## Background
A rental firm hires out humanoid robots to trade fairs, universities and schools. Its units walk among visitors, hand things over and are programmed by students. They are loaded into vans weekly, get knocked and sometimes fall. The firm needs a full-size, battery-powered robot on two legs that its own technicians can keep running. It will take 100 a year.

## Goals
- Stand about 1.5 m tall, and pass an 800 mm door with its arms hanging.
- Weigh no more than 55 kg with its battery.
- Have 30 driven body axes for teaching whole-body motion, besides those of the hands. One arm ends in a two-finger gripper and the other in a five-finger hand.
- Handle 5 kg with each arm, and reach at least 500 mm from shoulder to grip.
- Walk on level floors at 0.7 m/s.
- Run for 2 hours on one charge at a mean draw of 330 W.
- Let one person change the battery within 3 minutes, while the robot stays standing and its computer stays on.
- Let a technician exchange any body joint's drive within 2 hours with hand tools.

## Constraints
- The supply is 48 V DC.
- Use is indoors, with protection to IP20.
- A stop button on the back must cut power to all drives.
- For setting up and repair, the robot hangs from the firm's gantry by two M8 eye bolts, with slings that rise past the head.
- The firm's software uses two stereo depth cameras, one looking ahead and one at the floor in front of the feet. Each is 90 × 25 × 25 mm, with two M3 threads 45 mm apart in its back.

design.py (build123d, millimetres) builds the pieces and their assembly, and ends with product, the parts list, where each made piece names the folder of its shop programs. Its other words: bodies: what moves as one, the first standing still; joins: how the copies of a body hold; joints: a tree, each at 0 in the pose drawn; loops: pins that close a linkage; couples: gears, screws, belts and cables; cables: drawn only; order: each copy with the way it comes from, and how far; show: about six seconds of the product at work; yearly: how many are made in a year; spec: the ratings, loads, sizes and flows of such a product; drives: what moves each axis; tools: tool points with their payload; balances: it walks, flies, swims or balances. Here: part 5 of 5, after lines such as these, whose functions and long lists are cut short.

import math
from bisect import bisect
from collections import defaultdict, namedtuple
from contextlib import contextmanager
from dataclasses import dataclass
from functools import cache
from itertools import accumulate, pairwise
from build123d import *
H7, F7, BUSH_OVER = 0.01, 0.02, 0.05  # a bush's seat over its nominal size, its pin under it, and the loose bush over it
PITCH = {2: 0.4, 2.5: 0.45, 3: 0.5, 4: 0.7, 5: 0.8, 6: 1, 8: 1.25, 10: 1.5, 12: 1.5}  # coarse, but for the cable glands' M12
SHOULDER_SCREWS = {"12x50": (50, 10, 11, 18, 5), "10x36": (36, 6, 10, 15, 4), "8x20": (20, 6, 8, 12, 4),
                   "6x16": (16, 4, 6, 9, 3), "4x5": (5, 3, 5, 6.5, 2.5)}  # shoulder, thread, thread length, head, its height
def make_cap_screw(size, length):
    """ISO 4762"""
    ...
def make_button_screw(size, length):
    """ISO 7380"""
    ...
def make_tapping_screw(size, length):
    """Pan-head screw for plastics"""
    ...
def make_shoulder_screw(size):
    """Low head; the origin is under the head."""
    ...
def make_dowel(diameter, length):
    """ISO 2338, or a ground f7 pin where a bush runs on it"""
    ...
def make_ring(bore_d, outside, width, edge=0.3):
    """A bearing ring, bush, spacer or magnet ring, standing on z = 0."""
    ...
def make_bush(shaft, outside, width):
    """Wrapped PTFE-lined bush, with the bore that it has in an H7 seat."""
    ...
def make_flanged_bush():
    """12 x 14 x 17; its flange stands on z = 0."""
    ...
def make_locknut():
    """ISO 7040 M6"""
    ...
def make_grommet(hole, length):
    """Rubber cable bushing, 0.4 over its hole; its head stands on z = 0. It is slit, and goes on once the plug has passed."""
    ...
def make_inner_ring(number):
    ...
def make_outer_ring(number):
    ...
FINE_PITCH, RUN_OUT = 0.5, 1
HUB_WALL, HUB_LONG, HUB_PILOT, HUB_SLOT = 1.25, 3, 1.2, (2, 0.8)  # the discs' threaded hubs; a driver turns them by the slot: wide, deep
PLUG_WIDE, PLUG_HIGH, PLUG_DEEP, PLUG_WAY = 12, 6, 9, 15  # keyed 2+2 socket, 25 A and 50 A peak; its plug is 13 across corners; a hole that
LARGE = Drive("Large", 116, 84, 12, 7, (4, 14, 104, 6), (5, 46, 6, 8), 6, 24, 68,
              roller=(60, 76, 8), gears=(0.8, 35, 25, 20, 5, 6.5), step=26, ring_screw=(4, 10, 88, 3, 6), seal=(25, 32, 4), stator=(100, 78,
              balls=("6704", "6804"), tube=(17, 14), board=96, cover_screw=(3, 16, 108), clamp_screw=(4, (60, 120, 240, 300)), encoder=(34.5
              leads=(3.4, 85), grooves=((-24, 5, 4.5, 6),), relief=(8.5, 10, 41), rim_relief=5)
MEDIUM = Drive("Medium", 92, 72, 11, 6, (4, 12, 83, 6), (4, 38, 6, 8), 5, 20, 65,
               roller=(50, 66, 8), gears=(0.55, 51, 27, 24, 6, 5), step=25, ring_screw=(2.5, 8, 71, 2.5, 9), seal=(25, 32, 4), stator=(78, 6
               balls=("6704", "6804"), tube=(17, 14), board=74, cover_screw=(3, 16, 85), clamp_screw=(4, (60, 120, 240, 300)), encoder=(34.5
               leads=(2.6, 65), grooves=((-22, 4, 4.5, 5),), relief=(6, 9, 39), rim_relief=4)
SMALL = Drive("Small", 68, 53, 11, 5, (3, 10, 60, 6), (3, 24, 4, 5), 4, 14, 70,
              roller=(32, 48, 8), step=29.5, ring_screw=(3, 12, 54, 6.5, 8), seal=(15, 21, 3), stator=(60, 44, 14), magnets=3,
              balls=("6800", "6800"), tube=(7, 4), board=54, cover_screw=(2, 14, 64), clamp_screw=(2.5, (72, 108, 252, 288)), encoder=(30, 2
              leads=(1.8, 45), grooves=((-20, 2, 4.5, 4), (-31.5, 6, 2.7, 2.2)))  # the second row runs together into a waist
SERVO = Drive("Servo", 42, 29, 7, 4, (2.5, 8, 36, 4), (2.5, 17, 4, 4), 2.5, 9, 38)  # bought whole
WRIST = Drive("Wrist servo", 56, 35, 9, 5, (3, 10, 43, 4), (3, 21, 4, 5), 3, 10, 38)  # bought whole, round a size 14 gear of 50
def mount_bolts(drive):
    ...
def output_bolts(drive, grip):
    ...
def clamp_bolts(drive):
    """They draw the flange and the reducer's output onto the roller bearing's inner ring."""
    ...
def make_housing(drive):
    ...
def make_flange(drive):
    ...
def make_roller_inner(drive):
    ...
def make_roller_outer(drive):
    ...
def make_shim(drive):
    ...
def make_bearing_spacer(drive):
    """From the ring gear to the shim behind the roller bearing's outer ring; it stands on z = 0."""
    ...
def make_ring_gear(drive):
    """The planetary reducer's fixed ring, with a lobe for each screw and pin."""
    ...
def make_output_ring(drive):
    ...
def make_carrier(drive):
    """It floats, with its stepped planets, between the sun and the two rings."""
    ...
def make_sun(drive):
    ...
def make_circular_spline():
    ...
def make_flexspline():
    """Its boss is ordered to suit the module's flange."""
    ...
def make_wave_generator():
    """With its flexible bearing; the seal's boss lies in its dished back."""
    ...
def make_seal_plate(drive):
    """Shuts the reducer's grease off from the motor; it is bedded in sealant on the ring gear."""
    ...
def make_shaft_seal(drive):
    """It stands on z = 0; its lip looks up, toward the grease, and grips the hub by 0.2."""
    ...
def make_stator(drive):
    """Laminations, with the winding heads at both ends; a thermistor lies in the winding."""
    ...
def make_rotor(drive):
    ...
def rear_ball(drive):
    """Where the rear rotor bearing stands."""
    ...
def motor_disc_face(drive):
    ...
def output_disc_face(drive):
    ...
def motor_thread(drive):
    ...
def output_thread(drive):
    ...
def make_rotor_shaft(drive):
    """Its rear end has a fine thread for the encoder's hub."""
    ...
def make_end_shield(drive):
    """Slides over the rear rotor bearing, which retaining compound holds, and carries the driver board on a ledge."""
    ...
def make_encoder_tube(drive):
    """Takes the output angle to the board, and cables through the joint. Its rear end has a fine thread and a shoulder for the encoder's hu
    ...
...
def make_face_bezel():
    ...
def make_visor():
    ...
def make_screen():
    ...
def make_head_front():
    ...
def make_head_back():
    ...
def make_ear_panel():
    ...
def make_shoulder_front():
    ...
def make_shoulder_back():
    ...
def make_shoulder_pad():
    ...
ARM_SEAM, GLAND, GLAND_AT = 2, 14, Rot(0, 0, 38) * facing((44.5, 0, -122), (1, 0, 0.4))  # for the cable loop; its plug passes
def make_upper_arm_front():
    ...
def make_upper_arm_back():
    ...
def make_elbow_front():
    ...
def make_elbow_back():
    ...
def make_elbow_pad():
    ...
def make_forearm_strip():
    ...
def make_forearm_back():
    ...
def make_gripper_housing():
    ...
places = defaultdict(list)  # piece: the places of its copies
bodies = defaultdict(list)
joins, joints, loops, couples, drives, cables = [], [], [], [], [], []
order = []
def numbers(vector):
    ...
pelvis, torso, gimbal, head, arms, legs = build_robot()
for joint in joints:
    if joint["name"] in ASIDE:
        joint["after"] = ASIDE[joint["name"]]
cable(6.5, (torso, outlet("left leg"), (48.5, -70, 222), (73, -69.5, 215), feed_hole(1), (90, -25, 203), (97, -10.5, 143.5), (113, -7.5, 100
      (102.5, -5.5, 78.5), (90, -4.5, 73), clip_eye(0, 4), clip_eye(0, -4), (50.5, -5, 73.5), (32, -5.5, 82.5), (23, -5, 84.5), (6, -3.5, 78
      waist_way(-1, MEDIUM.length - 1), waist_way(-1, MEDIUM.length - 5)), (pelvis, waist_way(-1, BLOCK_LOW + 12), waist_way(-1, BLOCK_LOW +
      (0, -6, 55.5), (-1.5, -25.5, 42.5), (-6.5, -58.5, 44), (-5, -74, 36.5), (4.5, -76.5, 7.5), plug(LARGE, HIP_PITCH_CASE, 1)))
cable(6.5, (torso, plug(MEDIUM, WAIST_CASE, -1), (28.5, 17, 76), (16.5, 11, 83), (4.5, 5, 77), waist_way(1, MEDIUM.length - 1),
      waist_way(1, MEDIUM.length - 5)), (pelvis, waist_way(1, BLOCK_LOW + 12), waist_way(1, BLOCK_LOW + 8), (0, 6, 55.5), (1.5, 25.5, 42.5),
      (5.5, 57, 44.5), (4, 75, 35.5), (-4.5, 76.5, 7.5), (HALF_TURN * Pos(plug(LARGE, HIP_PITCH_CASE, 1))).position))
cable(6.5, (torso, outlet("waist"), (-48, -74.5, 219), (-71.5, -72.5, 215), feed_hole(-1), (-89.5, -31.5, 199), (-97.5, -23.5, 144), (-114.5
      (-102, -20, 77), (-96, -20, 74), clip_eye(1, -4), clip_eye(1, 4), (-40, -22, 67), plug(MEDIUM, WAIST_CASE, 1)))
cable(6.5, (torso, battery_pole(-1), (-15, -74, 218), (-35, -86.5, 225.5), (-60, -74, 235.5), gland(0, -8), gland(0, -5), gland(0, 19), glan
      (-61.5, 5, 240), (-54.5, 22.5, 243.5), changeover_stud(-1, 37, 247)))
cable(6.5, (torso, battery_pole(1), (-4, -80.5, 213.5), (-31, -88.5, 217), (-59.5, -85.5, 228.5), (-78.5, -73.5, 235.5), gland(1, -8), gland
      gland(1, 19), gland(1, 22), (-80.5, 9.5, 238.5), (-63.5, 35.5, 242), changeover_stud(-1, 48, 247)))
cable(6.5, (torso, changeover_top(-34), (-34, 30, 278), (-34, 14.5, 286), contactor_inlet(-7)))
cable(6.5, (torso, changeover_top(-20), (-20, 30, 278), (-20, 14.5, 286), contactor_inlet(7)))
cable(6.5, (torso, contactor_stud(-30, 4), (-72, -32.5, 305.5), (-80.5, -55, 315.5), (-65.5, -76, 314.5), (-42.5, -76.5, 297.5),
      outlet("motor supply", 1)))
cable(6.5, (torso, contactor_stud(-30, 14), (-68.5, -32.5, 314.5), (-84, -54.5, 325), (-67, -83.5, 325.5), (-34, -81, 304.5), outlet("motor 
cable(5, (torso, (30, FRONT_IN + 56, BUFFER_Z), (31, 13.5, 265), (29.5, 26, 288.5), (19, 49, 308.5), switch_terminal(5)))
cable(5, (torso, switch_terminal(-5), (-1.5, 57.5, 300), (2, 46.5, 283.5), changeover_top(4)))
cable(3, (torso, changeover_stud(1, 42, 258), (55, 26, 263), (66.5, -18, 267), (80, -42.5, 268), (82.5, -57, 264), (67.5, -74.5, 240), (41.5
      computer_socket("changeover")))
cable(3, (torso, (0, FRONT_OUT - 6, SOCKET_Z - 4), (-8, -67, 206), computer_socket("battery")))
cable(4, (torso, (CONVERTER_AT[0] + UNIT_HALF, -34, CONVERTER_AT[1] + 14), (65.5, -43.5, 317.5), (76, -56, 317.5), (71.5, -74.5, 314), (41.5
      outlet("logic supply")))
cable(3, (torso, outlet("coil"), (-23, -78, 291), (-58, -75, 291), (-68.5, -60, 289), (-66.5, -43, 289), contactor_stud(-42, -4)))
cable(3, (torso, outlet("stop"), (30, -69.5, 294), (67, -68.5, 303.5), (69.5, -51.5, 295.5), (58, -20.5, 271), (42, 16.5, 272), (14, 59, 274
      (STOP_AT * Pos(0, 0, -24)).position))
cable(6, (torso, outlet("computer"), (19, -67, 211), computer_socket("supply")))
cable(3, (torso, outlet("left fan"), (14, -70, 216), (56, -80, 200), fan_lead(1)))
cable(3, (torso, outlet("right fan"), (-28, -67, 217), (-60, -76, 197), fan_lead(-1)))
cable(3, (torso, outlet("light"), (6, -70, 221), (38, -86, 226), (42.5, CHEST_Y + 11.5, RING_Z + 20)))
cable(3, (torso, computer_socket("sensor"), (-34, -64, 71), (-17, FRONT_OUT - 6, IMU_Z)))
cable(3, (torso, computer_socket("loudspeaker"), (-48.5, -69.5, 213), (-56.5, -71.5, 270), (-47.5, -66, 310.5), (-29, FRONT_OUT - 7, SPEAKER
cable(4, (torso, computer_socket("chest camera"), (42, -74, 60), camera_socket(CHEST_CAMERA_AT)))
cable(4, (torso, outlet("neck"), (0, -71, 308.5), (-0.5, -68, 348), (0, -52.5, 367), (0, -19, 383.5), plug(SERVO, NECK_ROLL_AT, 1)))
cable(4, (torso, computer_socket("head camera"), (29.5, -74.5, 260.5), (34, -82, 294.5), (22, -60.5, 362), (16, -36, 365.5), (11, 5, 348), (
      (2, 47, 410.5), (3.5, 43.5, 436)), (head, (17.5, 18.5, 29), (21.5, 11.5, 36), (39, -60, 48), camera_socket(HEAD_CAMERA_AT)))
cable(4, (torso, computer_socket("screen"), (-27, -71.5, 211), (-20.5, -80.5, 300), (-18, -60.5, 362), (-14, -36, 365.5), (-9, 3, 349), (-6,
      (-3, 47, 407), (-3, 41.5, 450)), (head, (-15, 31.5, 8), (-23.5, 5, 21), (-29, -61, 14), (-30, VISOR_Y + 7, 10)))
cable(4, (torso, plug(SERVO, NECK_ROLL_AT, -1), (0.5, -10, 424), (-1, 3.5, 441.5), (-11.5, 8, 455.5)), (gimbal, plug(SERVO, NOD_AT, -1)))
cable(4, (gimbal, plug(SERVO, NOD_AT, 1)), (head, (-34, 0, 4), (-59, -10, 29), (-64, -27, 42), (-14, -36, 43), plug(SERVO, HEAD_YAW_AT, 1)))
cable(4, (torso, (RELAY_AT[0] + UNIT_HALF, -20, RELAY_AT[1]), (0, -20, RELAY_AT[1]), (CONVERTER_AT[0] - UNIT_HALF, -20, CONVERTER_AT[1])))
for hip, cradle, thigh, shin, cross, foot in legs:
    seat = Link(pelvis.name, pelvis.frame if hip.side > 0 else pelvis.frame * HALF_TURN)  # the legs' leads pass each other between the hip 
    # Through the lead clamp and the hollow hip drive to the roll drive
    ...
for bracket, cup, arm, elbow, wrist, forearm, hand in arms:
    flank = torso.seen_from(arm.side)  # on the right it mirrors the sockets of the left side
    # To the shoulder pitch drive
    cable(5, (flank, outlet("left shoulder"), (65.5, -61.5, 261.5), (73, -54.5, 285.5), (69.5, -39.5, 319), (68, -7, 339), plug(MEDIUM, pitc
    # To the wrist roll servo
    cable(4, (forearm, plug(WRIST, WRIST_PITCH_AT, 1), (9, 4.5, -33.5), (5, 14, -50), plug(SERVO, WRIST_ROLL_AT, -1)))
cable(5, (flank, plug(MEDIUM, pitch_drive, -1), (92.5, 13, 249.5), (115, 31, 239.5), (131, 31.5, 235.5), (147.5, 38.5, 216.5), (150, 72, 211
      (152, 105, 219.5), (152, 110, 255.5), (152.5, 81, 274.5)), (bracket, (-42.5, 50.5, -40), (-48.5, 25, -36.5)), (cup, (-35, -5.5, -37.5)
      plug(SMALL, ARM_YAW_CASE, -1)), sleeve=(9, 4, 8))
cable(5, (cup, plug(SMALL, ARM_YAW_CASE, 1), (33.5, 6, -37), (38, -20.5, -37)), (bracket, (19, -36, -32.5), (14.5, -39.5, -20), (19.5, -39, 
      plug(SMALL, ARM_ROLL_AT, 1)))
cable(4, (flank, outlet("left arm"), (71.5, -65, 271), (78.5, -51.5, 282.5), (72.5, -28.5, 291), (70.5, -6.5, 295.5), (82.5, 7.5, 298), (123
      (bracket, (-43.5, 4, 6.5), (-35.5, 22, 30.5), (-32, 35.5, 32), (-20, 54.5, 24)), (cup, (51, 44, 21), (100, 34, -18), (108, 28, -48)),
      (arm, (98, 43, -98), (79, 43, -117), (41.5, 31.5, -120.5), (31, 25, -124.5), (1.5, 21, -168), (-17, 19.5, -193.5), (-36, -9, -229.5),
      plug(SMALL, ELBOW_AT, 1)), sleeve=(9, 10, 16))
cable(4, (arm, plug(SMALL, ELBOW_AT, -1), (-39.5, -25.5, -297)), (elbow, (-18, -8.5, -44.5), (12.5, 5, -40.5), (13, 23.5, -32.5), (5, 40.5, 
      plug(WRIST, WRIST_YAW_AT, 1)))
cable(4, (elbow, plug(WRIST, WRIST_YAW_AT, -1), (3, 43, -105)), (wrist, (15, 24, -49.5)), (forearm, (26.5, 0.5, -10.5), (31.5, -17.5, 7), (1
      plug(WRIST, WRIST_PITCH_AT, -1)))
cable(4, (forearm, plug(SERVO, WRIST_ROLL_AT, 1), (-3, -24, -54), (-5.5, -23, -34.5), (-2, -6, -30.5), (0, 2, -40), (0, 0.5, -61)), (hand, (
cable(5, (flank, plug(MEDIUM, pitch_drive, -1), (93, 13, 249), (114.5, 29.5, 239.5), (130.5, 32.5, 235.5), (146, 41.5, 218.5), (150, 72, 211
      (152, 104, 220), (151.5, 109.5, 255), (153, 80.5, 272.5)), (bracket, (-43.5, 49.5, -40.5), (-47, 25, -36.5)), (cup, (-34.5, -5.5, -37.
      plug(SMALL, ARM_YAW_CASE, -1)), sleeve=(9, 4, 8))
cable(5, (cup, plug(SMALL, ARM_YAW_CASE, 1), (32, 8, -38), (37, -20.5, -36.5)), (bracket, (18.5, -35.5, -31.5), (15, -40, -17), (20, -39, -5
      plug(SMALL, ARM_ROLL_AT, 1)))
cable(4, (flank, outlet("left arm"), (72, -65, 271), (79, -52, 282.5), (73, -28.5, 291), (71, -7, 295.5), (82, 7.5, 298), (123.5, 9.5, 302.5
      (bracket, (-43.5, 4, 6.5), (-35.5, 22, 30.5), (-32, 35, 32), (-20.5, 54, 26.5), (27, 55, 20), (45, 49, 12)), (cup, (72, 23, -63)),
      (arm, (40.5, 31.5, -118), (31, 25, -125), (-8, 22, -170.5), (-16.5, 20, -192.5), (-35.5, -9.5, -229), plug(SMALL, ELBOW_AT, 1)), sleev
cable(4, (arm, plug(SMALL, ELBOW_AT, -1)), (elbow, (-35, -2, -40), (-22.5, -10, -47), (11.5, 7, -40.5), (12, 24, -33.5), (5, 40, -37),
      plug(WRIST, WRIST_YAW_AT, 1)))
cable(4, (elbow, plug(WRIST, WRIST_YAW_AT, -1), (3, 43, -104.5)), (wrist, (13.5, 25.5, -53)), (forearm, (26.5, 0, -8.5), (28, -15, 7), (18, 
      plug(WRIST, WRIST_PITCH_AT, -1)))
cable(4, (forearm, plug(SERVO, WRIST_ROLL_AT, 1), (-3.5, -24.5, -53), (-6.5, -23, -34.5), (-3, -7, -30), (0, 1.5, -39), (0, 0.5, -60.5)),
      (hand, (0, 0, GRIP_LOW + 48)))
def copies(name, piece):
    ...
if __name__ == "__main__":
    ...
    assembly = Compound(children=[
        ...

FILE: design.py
        *copies("Right forearm back", make_forearm_back(-1)),  # Right forearm back
        *copies("Right upper arm front", make_upper_arm_front(-1)),  # Right upper arm front
        *copies("Right upper arm back", make_upper_arm_back(-1)),  # Right upper arm back
        *copies("Right elbow front", make_elbow_front(-1)),  # Right elbow front
        *copies("Right elbow back", make_elbow_back(-1)),  # Right elbow back
        *copies("Right elbow pad", make_elbow_pad(-1)),  # Right elbow pad
        *copies("Right forearm strip", make_forearm_strip(-1)),  # Right forearm strip
        *copies("Gripper base", make_gripper_base()),  # Gripper base
        *copies("Pusher case", make_pusher_case()),  # Pusher case
        *copies("Pusher rod", make_pusher_rod()),  # Pusher rod
        *copies("Gripper nut", make_gripper_nut()),  # Gripper nut
        *copies("Gripper housing", make_gripper_housing()),  # Gripper housing
        *copies("Knuckle", make_knuckle()),  # Knuckle
        *copies("Soft finger", make_soft_finger()),  # Soft finger
        *copies("Finger pad", make_finger_pad()),  # Finger pad
        *copies("Right shoulder front", make_shoulder_front(-1)),  # Right shoulder front
        *copies("Right shoulder back", make_shoulder_back(-1)),  # Right shoulder back
        *copies("Right shoulder pad", make_shoulder_pad(-1)),  # Right shoulder pad
        *copies("Head plate", make_head_plate()),  # Head plate
        *copies("Nod bracket", make_nod_bracket()),  # Nod bracket
        *copies("Neck gimbal", make_neck_gimbal()),  # Neck gimbal
        *copies("Face bezel", make_face_bezel()),  # Face bezel
        *copies("Visor", make_visor()),  # Visor
        *copies("Screen", make_screen()),  # Screen
        *copies("Head front", make_head_front()),  # Head front
        *copies("Head back", make_head_back()),  # Head back
        *copies("Left ear panel", make_ear_panel(1)),  # Left ear panel
        *copies("Right ear panel", make_ear_panel(-1)),  # Right ear panel
        *copies("Large ring gear", make_ring_gear(LARGE)),  # Large ring gear
        *copies("Large carrier", make_carrier(LARGE)),  # Large carrier
        *copies("Large sun", make_sun(LARGE)),  # Large sun
        *copies("Large output ring", make_output_ring(LARGE)),  # Large output ring
        *copies("Large seal plate", make_seal_plate(LARGE)),  # Large seal plate
        *copies("Large bearing spacer", make_bearing_spacer(LARGE)),  # Large bearing spacer
        *copies("Large shim", make_shim(LARGE)),  # Large shim
        *copies("Large roller inner", make_roller_inner(LARGE)),  # Large roller inner
        *copies("Large roller outer", make_roller_outer(LARGE)),  # Large roller outer
        *copies("Large flange", make_flange(LARGE)),  # Large flange
        *copies("Large housing", make_housing(LARGE)),  # Large housing
        *copies("Large stator", make_stator(LARGE)),  # Large stator
        *copies("Large rotor shaft", make_rotor_shaft(LARGE)),  # Large rotor shaft
        *copies("Large rotor", make_rotor(LARGE)),  # Large rotor
        *copies("Large end shield", make_end_shield(LARGE)),  # Large end shield
        *copies("Large motor encoder", make_motor_encoder(LARGE)),  # Large motor encoder
        *copies("Large encoder tube", make_encoder_tube(LARGE)),  # Large encoder tube
        *copies("Large output encoder", make_output_encoder(LARGE)),  # Large output encoder
        *copies("Large driver board", make_driver_board(LARGE)),  # Large driver board
        *copies("Large rear cover", make_rear_cover(LARGE)),  # Large rear cover
        *copies("Medium ring gear", make_ring_gear(MEDIUM)),  # Medium ring gear
        *copies("Medium carrier", make_carrier(MEDIUM)),  # Medium carrier
        *copies("Medium sun", make_sun(MEDIUM)),  # Medium sun
        *copies("Medium output ring", make_output_ring(MEDIUM)),  # Medium output ring
        *copies("Medium seal plate", make_seal_plate(MEDIUM)),  # Medium seal plate
        *copies("Medium bearing spacer", make_bearing_spacer(MEDIUM)),  # Medium bearing spacer
        *copies("Medium shim", make_shim(MEDIUM)),  # Medium shim
        *copies("Medium roller inner", make_roller_inner(MEDIUM)),  # Medium roller inner
        *copies("Medium roller outer", make_roller_outer(MEDIUM)),  # Medium roller outer
        *copies("Medium flange", make_flange(MEDIUM)),  # Medium flange
        *copies("Medium housing", make_housing(MEDIUM)),  # Medium housing
        *copies("Medium stator", make_stator(MEDIUM)),  # Medium stator
        *copies("Medium rotor shaft", make_rotor_shaft(MEDIUM)),  # Medium rotor shaft
        *copies("Medium rotor", make_rotor(MEDIUM)),  # Medium rotor
        *copies("Medium end shield", make_end_shield(MEDIUM)),  # Medium end shield
        *copies("Medium motor encoder", make_motor_encoder(MEDIUM)),  # Medium motor encoder
        *copies("Medium encoder tube", make_encoder_tube(MEDIUM)),  # Medium encoder tube
        *copies("Medium output encoder", make_output_encoder(MEDIUM)),  # Medium output encoder
        *copies("Medium driver board", make_driver_board(MEDIUM)),  # Medium driver board
        *copies("Medium rear cover", make_rear_cover(MEDIUM)),  # Medium rear cover
        *copies("Small ring gear", make_circular_spline()),  # Small ring gear
        *copies("Small carrier", make_flexspline()),  # Small carrier
        *copies("Small sun", make_wave_generator()),  # Small sun
        *copies("Small seal plate", make_seal_plate(SMALL)),  # Small seal plate
        *copies("Small bearing spacer", make_bearing_spacer(SMALL)),  # Small bearing spacer
        *copies("Small shim", make_shim(SMALL)),  # Small shim
        *copies("Small roller inner", make_roller_inner(SMALL)),  # Small roller inner
        *copies("Small roller outer", make_roller_outer(SMALL)),  # Small roller outer
        *copies("Small flange", make_flange(SMALL)),  # Small flange
        *copies("Small housing", make_housing(SMALL)),  # Small housing
        *copies("Small stator", make_stator(SMALL)),  # Small stator
        *copies("Small rotor shaft", make_rotor_shaft(SMALL)),  # Small rotor shaft
        *copies("Small rotor", make_rotor(SMALL)),  # Small rotor
        *copies("Small end shield", make_end_shield(SMALL)),  # Small end shield
        *copies("Small motor encoder", make_motor_encoder(SMALL)),  # Small motor encoder
        *copies("Small encoder tube", make_encoder_tube(SMALL)),  # Small encoder tube
        *copies("Small output encoder", make_output_encoder(SMALL)),  # Small output encoder
        *copies("Small driver board", make_driver_board(SMALL)),  # Small driver board
        *copies("Small rear cover", make_rear_cover(SMALL)),  # Small rear cover
        *copies("Motor hub M20", make_motor_hub(LARGE)),  # Motor hub M20
        *copies("Motor hub M10", make_motor_hub(SMALL)),  # Motor hub M10
        *copies("Output hub M16", make_output_hub(LARGE)),  # Output hub M16
        *copies("Output hub M6", make_output_hub(SMALL)),  # Output hub M6
        *copies("Shaft seal 25x32x4", make_shaft_seal(LARGE)),  # Shaft seal 25x32x4
        *copies("Shaft seal 15x21x3", make_shaft_seal(SMALL)),  # Shaft seal 15x21x3
        *copies("Cable guide", make_cable_guide()),  # Cable guide
        *copies("Bearing 6002 inner", make_inner_ring("6002")),  # Bearing 6002 inner
        *copies("Bearing 6002 outer", make_outer_ring("6002")),  # Bearing 6002 outer
        *copies("Bearing 6704 inner", make_inner_ring("6704")),  # Bearing 6704 inner
        *copies("Bearing 6704 outer", make_outer_ring("6704")),  # Bearing 6704 outer
        *copies("Bearing 6202 inner", make_inner_ring("6202")),  # Bearing 6202 inner
        *copies("Bearing 6202 outer", make_outer_ring("6202")),  # Bearing 6202 outer
        *copies("Bearing 6800 inner", make_inner_ring("6800")),  # Bearing 6800 inner
        *copies("Bearing 6800 outer", make_outer_ring("6800")),  # Bearing 6800 outer
        *copies("Bearing 6804 inner", make_inner_ring("6804")),  # Bearing 6804 inner
        *copies("Bearing 6804 outer", make_outer_ring("6804")),  # Bearing 6804 outer
        *copies("Board spacer", make_ring(3.2, 6, 5)),  # Board spacer
        *copies("Bush 10x12x10", make_bush(10, 12, 10)),  # Bush 10x12x10
        *copies("Bush 10x12x20", make_bush(10, 12, 20)),  # Bush 10x12x20
        *copies("Bush 18x20x10", make_bush(18, 20, 10)),  # Bush 18x20x10
        *copies("Bush 6x8x10", make_bush(6, 8, 10)),  # Bush 6x8x10
        *copies("Bush 8x10x10", make_bush(8, 10, 10)),  # Bush 8x10x10
        *copies("Button screw M6x10", make_button_screw(6, 10)),  # Button screw M6x10
        *copies("Dowel 3x16", make_dowel(3, 16)),  # Dowel 3x16
        *copies("Dowel 3x18", make_dowel(3, 18)),  # Dowel 3x18
        *copies("Dowel 4x8", make_dowel(4, 8)),  # Dowel 4x8
        *copies("Dowel 4x10", make_dowel(4, 10)),  # Dowel 4x10
        *copies("Dowel 4x12", make_dowel(4, 12)),  # Dowel 4x12
        *copies("Dowel 5x12", make_dowel(5, 12)),  # Dowel 5x12
        *copies("Dowel 5x16", make_dowel(5, 16)),  # Dowel 5x16
        *copies("Dowel 6x20", make_dowel(6 - F7, 20)),  # Dowel 6x20
        *copies("Dowel 10x35", make_dowel(10 - F7, 35)),  # Dowel 10x35
        *copies("Flanged bush", make_flanged_bush()),  # Flanged bush
        *copies("Grommet 14x8", make_grommet(GLAND, 8)),  # Grommet 14x8
        *copies("Grommet 15x5", make_grommet(PLUG_WAY, 5)),  # Grommet 15x5
        *copies("Grommet 15x18", make_grommet(PLUG_WAY, 18)),  # Grommet 15x18
        *copies("Grommet 20x20", make_grommet(20, 20)),  # Grommet 20x20
        *copies("Grommet 24x9", make_grommet(24, 9)),  # Grommet 24x9
        *copies("Grommet 9x2", make_grommet(9, 2)),  # Grommet 9x2
        *copies("Locknut", make_locknut()),  # Locknut
        *copies("Neck rod", make_neck_rod()),  # Neck rod
        *copies("Screw M2x14", make_cap_screw(2, 14)),  # Screw M2x14
        *copies("Screw M2.5x6", make_cap_screw(2.5, 6)),  # Screw M2.5x6
        *copies("Screw M2.5x8", make_cap_screw(2.5, 8)),  # Screw M2.5x8
        *copies("Screw M3x6", make_cap_screw(3, 6)),  # Screw M3x6
        *copies("Screw M3x8", make_cap_screw(3, 8)),  # Screw M3x8
        *copies("Screw M3x10", make_cap_screw(3, 10)),  # Screw M3x10
        *copies("Screw M3x12", make_cap_screw(3, 12)),  # Screw M3x12
        *copies("Screw M3x16", make_cap_screw(3, 16)),  # Screw M3x16
        *copies("Screw M4x8", make_cap_screw(4, 8)),  # Screw M4x8
        *copies("Screw M4x10", make_cap_screw(4, 10)),  # Screw M4x10
        *copies("Screw M4x12", make_cap_screw(4, 12)),  # Screw M4x12
        *copies("Screw M4x14", make_cap_screw(4, 14)),  # Screw M4x14
        *copies("Screw M4x25", make_cap_screw(4, 25)),  # Screw M4x25
        *copies("Screw M4x16", make_cap_screw(4, 16)),  # Screw M4x16
        *copies("Screw M5x12", make_cap_screw(5, 12)),  # Screw M5x12
        *copies("Screw M5x16", make_cap_screw(5, 16)),  # Screw M5x16
        *copies("Screw M5x20", make_cap_screw(5, 20)),  # Screw M5x20
        *copies("Shoulder screw 10x36", make_shoulder_screw("10x36")),  # Shoulder screw 10x36
        *copies("Shoulder screw 12x50", make_shoulder_screw("12x50")),  # Shoulder screw 12x50
        *copies("Shoulder screw 4x5", make_shoulder_screw("4x5")),  # Shoulder screw 4x5
        *copies("Shoulder screw 6x16", make_shoulder_screw("6x16")),  # Shoulder screw 6x16
        *copies("Shoulder screw 8x20", make_shoulder_screw("8x20")),  # Shoulder screw 8x20
        *copies("Stop button nut", make_panel_nut(16)),  # Stop button nut
        *copies("Main switch nut", make_panel_nut(22)),  # Main switch nut
        *copies("Cable gland", make_cable_gland()),  # Cable gland
        *copies("Cable clip", make_cable_clip()),  # Cable clip
        *copies("Edge guard", make_edge_guard()),  # Edge guard
        *copies("Tapping screw 2.9x13", make_tapping_screw(2.9, 13)),  # Tapping screw 2.9x13
        *copies("Tapping screw 2.9x9.5", make_tapping_screw(2.9, 9.5)),  # Tapping screw 2.9x9.5
        *copies("Washer", make_ring(6.4, 18, WASHER, 0.1)),  # Washer
        *copies("Wide washer", make_ring(6.6, 22, WIDE_WASHER, 0.1)),  # Wide washer
        *copies("Crank sleeve", make_ring(*CRANK_SLEEVE)),  # Crank sleeve
    ])

# ---------------------------------------------------------------- the product
ALLOY, PLAIN_ALLOY, NYLON = "aluminium 7075-T6", "aluminium 6061-T6", "PA12"
BLACK, BRIGHT = "black anodised", "aluminium"
LIGHT, MID, DARK, YELLOW = "#d2d2d9 paint", "#b2b2ba paint", "#3a3a3d paint", "#f0b400 paint"
pieces = {}


def made(material, finish, *names):
    for name in names:
        for piece in [name] if name in places else [f"Left {name}", f"Right {name}"]:
            pieces[piece] = {"folder": piece.lower().replace(" ", "_"), "material": material, "finish": finish}


def threads(*patterns, male=False):
    """The threads that the screws of these patterns go into."""
    return [{"male": male, "d": s.size, "pitch": PITCH[s.size], "from": numbers((spot * Pos(0, 0, -s.grip)).position),
             "to": numbers((spot * Pos(0, 0, -s.length - 1.5 * PITCH[s.size])).position)} for s in patterns for spot in s.spots]


def bought(sold_as, material, finish, parts, **words):
    """parts: the pieces of one unit, each with its grams."""
    for name, grams in parts.items():
        pieces[name] = {"bought": sold_as, "material": material, "finish": finish, **({"grams": grams} if grams else {}), **words}


def fine_thread(name, male, d, z0, z1):
    pieces[name]["threads"] = [{"male": male, "d": d, "pitch": FINE_PITCH, "from": [0, 0, round(z0, 2)], "to": [0, 0, round(z1, 2)]}]


def takes(name, *patterns):
    pieces[name]["threads"] = threads(*patterns)


made(ALLOY, BLACK, "Pelvis ring", "Pelvis tie", "Hip bracket", "hip yoke", "Roll ring", "Hip cradle", "Thigh head", "outer thigh plate", "inner thigh plate",
     "Thigh stay", "Knee crank", "Knee coupler", "shin frame", "Ankle cross", "Foot mount", "Heel post", "foot plate", "Shoulder plate", "shoulder bracket",
     "shoulder cup", "arm bone", "elbow link", "wrist link", "Forearm frame", "Wrist flange", "Neck post", "Neck rocker", "Neck gimbal", "Nod bracket")
made(PLAIN_ALLOY, BLACK, "Torso base", "Front plate", "Back plate", "Battery shelf", "Neck deck", "Head plate")
made(ALLOY, BRIGHT, "Pelvis block", "Ankle crank", "Ankle rod", "Gripper base", "Gripper nut", "Knuckle")
made(NYLON, LIGHT, "Head front", "Head back", "Chest", "Back", "Battery door", "thigh front", "thigh back", "shin cover", "calf cover", "foot cover",
     "shoulder front", "shoulder back", "upper arm front", "upper arm back", "elbow front", "elbow back", "forearm front", "forearm back", "Gripper housing")
made(NYLON, MID, "knee pad", "shoulder pad", "elbow pad")
made(NYLON, DARK, "Face bezel", "ear panel", "Collar", "Chest bezel", "Chest panel", "flank panel", "knee drive cap")
made(NYLON, YELLOW, "flank trim", "thigh strip", "forearm strip")
made(NYLON, "black plastic", "ankle drive cap", "air duct", "Lead clamp")
made("TPU", "black rubber", "Soft finger")
made("resin", LIGHT, "Pelvis cover")
made("resin", "white plastic", "Light ring")
made("acrylic", "#101012 plastic", "Visor")
made("rubber", "black rubber", "sole", "Finger pad")
made("FR4", "green plastic", "Power board")

PLANETARY = "hollow planetary reducer {:.3g}:1 with stepped planets, fixed ring and output ring, module {}, {} and {} and {} teeth, {}"
for drive, reducer, gear_grams, motor, motor_grams in (
        (LARGE, "92 % efficient, 45 N m rated, 140 N m repeated peak", {"ring gear": 95, "output ring": 130, "carrier": 165, "sun": 25},
         "frameless motor 100 x 18 with thermistor, 48 V, 2.2 N m and 18 A rated, 6.8 N m and 56 A peak, 3300 rpm", (335, 85)),
        (MEDIUM, "90 % efficient, 40 N m rated, 80 N m repeated peak", {"ring gear": 55, "output ring": 90, "carrier": 95, "sun": 20},
         "frameless motor 78 x 18 with thermistor, 48 V, 1.15 N m and 14 A rated, 2.1 N m and 25 A peak, 5200 rpm", (205, 60)),
        (SMALL, "strain wave reducer size 17, 100:1, 31 N m rated, 70 N m repeated peak", {"ring gear": 65, "carrier": 35, "sun": 50},
         "frameless motor 60 x 14 with thermistor, 48 V, 0.45 N m and 8 A rated, 1 N m and 18 A peak, 7100 rpm", (115, 25))):
    kind, tube_end = drive.name, output_disc_face(drive) - HUB_LONG
    made(ALLOY, BLACK, *(f"{kind} {part}" for part in ("housing", "flange", "end shield", "rear cover")))
    made(ALLOY, BRIGHT, f"{kind} rotor shaft", motor_hub := f"Motor hub M{motor_thread(drive)}", tube_hub := f"Output hub M{output_thread(drive)}")
    made(PLAIN_ALLOY, BRIGHT, *(f"{kind} {part}" for part in ("encoder tube", "seal plate", "bearing spacer")))
    made("FR4", "green plastic", f"{kind} driver board")
    fine_thread(f"{kind} rotor shaft", True, motor_thread(drive), motor_disc_face(drive), rear_ball(drive) + RUN_OUT / 2)
    fine_thread(motor_hub, False, motor_thread(drive), motor_disc_face(drive) - rear_ball(drive), 0)
    fine_thread(f"{kind} encoder tube", True, output_thread(drive), tube_end, output_disc_face(drive) - RUN_OUT)
    fine_thread(tube_hub, False, output_thread(drive), -HUB_LONG, -HUB_PILOT)
    reducer = PLANETARY.format(drive.ratio, drive.gears[0], *drive.teeth, reducer) if drive.gears else reducer
    bought(reducer + ", input bore ground to H6", "steel", "steel", {f"{kind} {part}": grams for part, grams in gear_grams.items()})
    pieces[f"{kind} output ring" if drive.gears else f"{kind} carrier"]["threads"] = threads(clamp_bolts(drive))
    bought(motor, "copper", "copper", {f"{kind} stator": motor_grams[0]})
    bought(motor, "steel", "steel", {f"{kind} rotor": motor_grams[1]})
    bought("sealed crossed roller bearing {} x {} x {}".format(*drive.roller), "steel", "steel", {f"{kind} roller inner": 0, f"{kind} roller outer": 0})
    bought(f"shim ring {drive.roller[1] - 3} x {drive.roller[1]}, picked from 0.1 to 0.5 in steps of 0.02", "steel", "steel", {f"{kind} shim": 0})
    bought("rotary shaft seal G {} x {} x {}, NBR with steel insert".format(*drive.seal), "rubber NBR", "black rubber", {"Shaft seal {}x{}x{}".format(*drive.seal): 0})
    for ring in "motor", "output":
        bought(f"{ring} encoder disc {drive.encoder[0]:g} mm, nonius magnet tracks of 32 and 31 pole pairs, {kind.lower()}", "steel", "black plastic", {f"{kind} {ring} encoder": 0})

bought("sealed ball bearing 6704-2RS, 20 x 27 x 4", "steel", "steel", {"Bearing 6704 inner": 0, "Bearing 6704 outer": 0})
bought("slit push-in cable grommet 18, with rounded mouth", "rubber", "black rubber", {"Cable guide": 0})
bought("hollow-shaft servo actuator 42 x 38, 48 V, strain wave gear 100:1, 16 N m peak, with driver, encoders and winding thermistor", "aluminium", BLACK, {"Servo case": 160, "Servo output": 20})
bought("hollow-shaft servo actuator 56 x 38, 48 V, high-torque strain wave gear size 14, 100:1, 10 N m rated, 36 N m peak, with driver, encoders and winding thermistor", "aluminium", BLACK,
       {"Wrist servo case": 280, "Wrist servo output": 30})
bought("linear actuator 28 x 48, 48 V, 700 N, 9 mm/s, with self-locking lead screw and driver", "steel", "steel", {"Pusher case": 110, "Pusher rod": 8})
HAND = "five-finger robot hand, 48 V 50 W, with its ten actuators"
bought(HAND, "aluminium", DARK, {"Hand palm": 230, "Thumb root": 30, "Finger tip": 10})
bought(HAND, "aluminium", BRIGHT, {"Hand back": 100, "Finger base": 16})
bought("lithium-ion battery pack 48 V 700 Wh, 100 A peak, with fuse, protection, thermistor, on-off button and charging socket", "ABS", "black plastic", {"Battery": 4000})
bought("lithium-ion buffer pack 48 V 40 Wh, 20 A, with fuse, protection, thermistor and charger", "ABS", "black plastic", {"Buffer pack": 340})
bought("solid-state battery changeover 48 V 100 A: priority input, 20 A reserve input with charge feed, enable input and status output", "aluminium", BLACK, {"Changeover": 130})
bought("battery panel socket 2+4 poles, keyed, anti-spark, 70 A and 150 A peak", "PA6", "yellow plastic", {"Battery socket": 22})
bought("embedded computer with graphics module, five CAN FD ports and shrouded heat sink, 24 V 60 W", "aluminium", BLACK, {"Computer": 700})
bought("two-pole DC contactor 48 V 100 A with precharge, coil 24 V", "PA6", "black plastic", {"Contactor": 180})
bought("DC-DC converter 48 V to 24 V 200 W, with input fuse", "aluminium", BRIGHT, {"Converter": 260})
bought("inertial sensor, USB 5 V", "aluminium", BLACK, {"Inertial sensor": 15})
bought("loudspeaker 4 ohm 5 W", "ABS", "black plastic", {"Loudspeaker": 35})
bought("LED ring strip, white, 24 V 3 W", "PET", "white plastic", {"Light strip": 4})
bought("fan 40 x 15, 24 V 3 W, 5.5 l/s, 100 Pa", "PA6", "black plastic", {"Fan": 22})
bought("stereo depth camera 90 x 25 x 25, USB 5 V", "aluminium", BRIGHT, {"Depth camera": 70})
bought("stereo depth camera 90 x 25 x 25, USB 5 V", "glass", "black plastic", {"Camera glass": 3})
bought("OLED screen 6.7 inch with microphone, USB 5 V", "glass", "black plastic", {"Screen": 110})
for name, sold_as, finish, d, grams in (("Stop button", "emergency stop button 16 mm, 24 V 3 A", "red plastic", 16, 15),
                                        ("Main switch", "two-pole rotary main switch 22 mm, 60 V DC 25 A", "black plastic", 22, 25)):
    panel_thread = {"d": d, "pitch": 1, "from": [0, 0, -5], "to": [0, 0, -12]}
    bought(sold_as, "PA6", finish, {name: grams}, threads=[{"male": True, **panel_thread}])
    bought(f"panel nut M{d} x 1", "brass", "brass", {f"{name} nut": 0}, threads=[{"male": False, **panel_thread, "to": [0, 0, -9]}])
bought("tie rod M3 with two rod ends, 56 between centres", "steel", "blackened steel", {"Neck rod": 0})
bought(f"hexagon standoff M8 x {HOIST_HIGH}, male and female", "steel", "blackened steel", {"Hoist post": 0},
       threads=[{"male": True, "d": 8, "pitch": PITCH[8], "from": [0, 0, 0], "to": [0, 0, -HOIST_BOLTS[0].length]}])
bought("cable gland M12 x 1.5, for 4 to 7 mm", "PA6", "black plastic", {"Cable gland": 0},
       threads=[{"male": True, "d": 12, "pitch": PITCH[12], "from": [0, 0, 0], "to": [0, 0, -BATTERY_GLANDS.length]}])
bought("cable clip 6.5, for M3", "PA6", "black plastic", {"Cable clip": 0})
bought("push-in edge guard for 4 mm plate, 190 long", "rubber", "black rubber", {"Edge guard": 0})
bought("spacer 3.2 x 6 x 5", "PA6", "white plastic", {"Board spacer": 0})
bought("washer DIN 9021 6.4 x 18 x 1.6", "steel", "blackened steel", {"Washer": 0})
bought("washer DIN 440 6.6 x 22 x 2", "steel", "blackened steel", {"Wide washer": 0})
bought("bearing inner ring LR {} x {} x {}, hardened and ground".format(*CRANK_SLEEVE), "steel", "steel", {"Crank sleeve": 0})
bought("flanged plain bearing bush 12x14x17, PTFE-lined", "phosphor bronze", "bronze", {"Flanged bush": 0})
pieces["Locknut"] = {"bought": "ISO7040 M6", "finish": "blackened steel"}
for servo in SERVO, WRIST:
    takes(f"{servo.name} case", mount_bolts(servo))
    takes(f"{servo.name} output", output_bolts(servo, 0))
takes("Pusher case", PUSHER_BOLTS)
takes("Pusher rod", NUT_BOLT)
takes("Battery", DOOR_POSTS)
takes("Buffer pack", BUFFER_BOLTS)
takes("Changeover", CHANGEOVER_BOLTS)
takes("Computer", COMPUTER_BOLTS)
takes("Inertial sensor", IMU_BOLTS)
takes("Loudspeaker", SPEAKER_BOLTS)
takes("Depth camera", CAMERA_BOLTS)
takes("Contactor", UNIT_BOLTS._replace(spots=UNIT_BOLTS.spots[:2]))
takes("Converter", UNIT_BOLTS._replace(spots=UNIT_BOLTS.spots[2:]))

# Machine screws are class 12.9, set with medium threadlocker
STANDARDS = {"Screw": "ISO4762", "Button screw": "ISO7380", "Tapping screw": "TAPPING", "Dowel": "ISO2338"}
for name in places:
    kind, _, size = name.rpartition(" ")
    if name in ("Dowel 10x35", "Dowel 6x20"):  # bushes run on these
        bought(f"bearing pin {size}, hardened and ground to f7", "steel", "steel", {name: 0})
    elif kind in STANDARDS:
        pieces[name] = {"bought": f"{STANDARDS[kind]} {size}", "finish": "steel" if kind == "Dowel" else "blackened steel"}
    elif kind.startswith("Bearing") and name not in pieces:
        pieces[name] = {"bought": kind.upper()}
    elif kind == "Bush":
        bought(f"plain bearing bush {size}, PTFE-lined", "phosphor bronze", "bronze", {name: 0})
    elif kind == "Grommet":
        bought(f"slit push-in cable grommet {size}", "rubber", "black rubber", {name: 0})
    elif kind == "Shoulder screw":
        length, thread, tip, *_ = SHOULDER_SCREWS[size]
        bought(f"low-head shoulder screw {size}, M{thread}, hardened and ground", "steel", "steel", {name: 0},
               threads=[{"male": True, "d": thread, "pitch": PITCH[thread], "from": [0, 0, -length], "to": [0, 0, -length - tip]}])

REST = dict.fromkeys((d["joint"] for d in drives), 0)

product = {
    "name": "I humanoid robot",
    "yearly": 100,
    "pieces": pieces,
    "bodies": bodies,
    "joins": joins,
    "joints": joints,
    "loops": loops,
    "couples": couples,
    "drives": drives,
    "tools": [{"on": "Gripper base-1", "at": arms[1][-1].point((0, 0, -160)), "payload_kg": 5},
              {"on": "Hand palm-1", "at": arms[0][-1].point((-25, 0, -100)), "payload_kg": 5}],
    "balances": True,
    "cables": cables,
    "order": order,
    "show": [
        {"move": {"neck yaw": 30, "neck roll": 12, "waist": 15, "left shoulder pitch": -50, "left shoulder roll": 45, "left arm yaw": 35, "left elbow": -65,
                  "left wrist yaw": 20, "left wrist pitch": -20, "left wrist roll": -50, "gripper": 2}, "seconds": 1.5},
        {"move": {"neck yaw": -25, "neck roll": 0, "neck pitch": 15, "waist": -25, "left wrist yaw": -20, "right shoulder pitch": -55, "right shoulder roll": 15,
                  "right arm yaw": 20, "right elbow": -45, "right wrist yaw": 10, "right wrist pitch": 25, "right wrist roll": -90, "gripper": -6.5,
                  **{f"{finger} {part}": 25 for finger in ("index", "middle", "ring", "little") for part in ("knuckle", "tip")}, "thumb swing": 30, "thumb bend": 8}, "seconds": 1.5},
        {"move": {"neck pitch": 0, "neck yaw": 0, "waist": 0, "left hip pitch": -50, "left hip roll": 8, "left hip yaw": 10, "left knee": 75,
                  "left ankle pitch": -18, "left ankle roll": -8}, "seconds": 1.2},
        {"move": {name: 0 for name in REST if name.startswith("left")}, "seconds": 1},
        {"move": {"right hip pitch": -50, "right hip roll": 8, "right hip yaw": 10, "right knee": 70, "right ankle pitch": -15, "right ankle roll": -8}, "seconds": 1},
        {"move": REST, "seconds": 1}],
    "spec": {"grams": 40500, "size": [None, None, 1510], "volts": 48, "watts": 330, "ip": 20, "run_hours": 2},
}
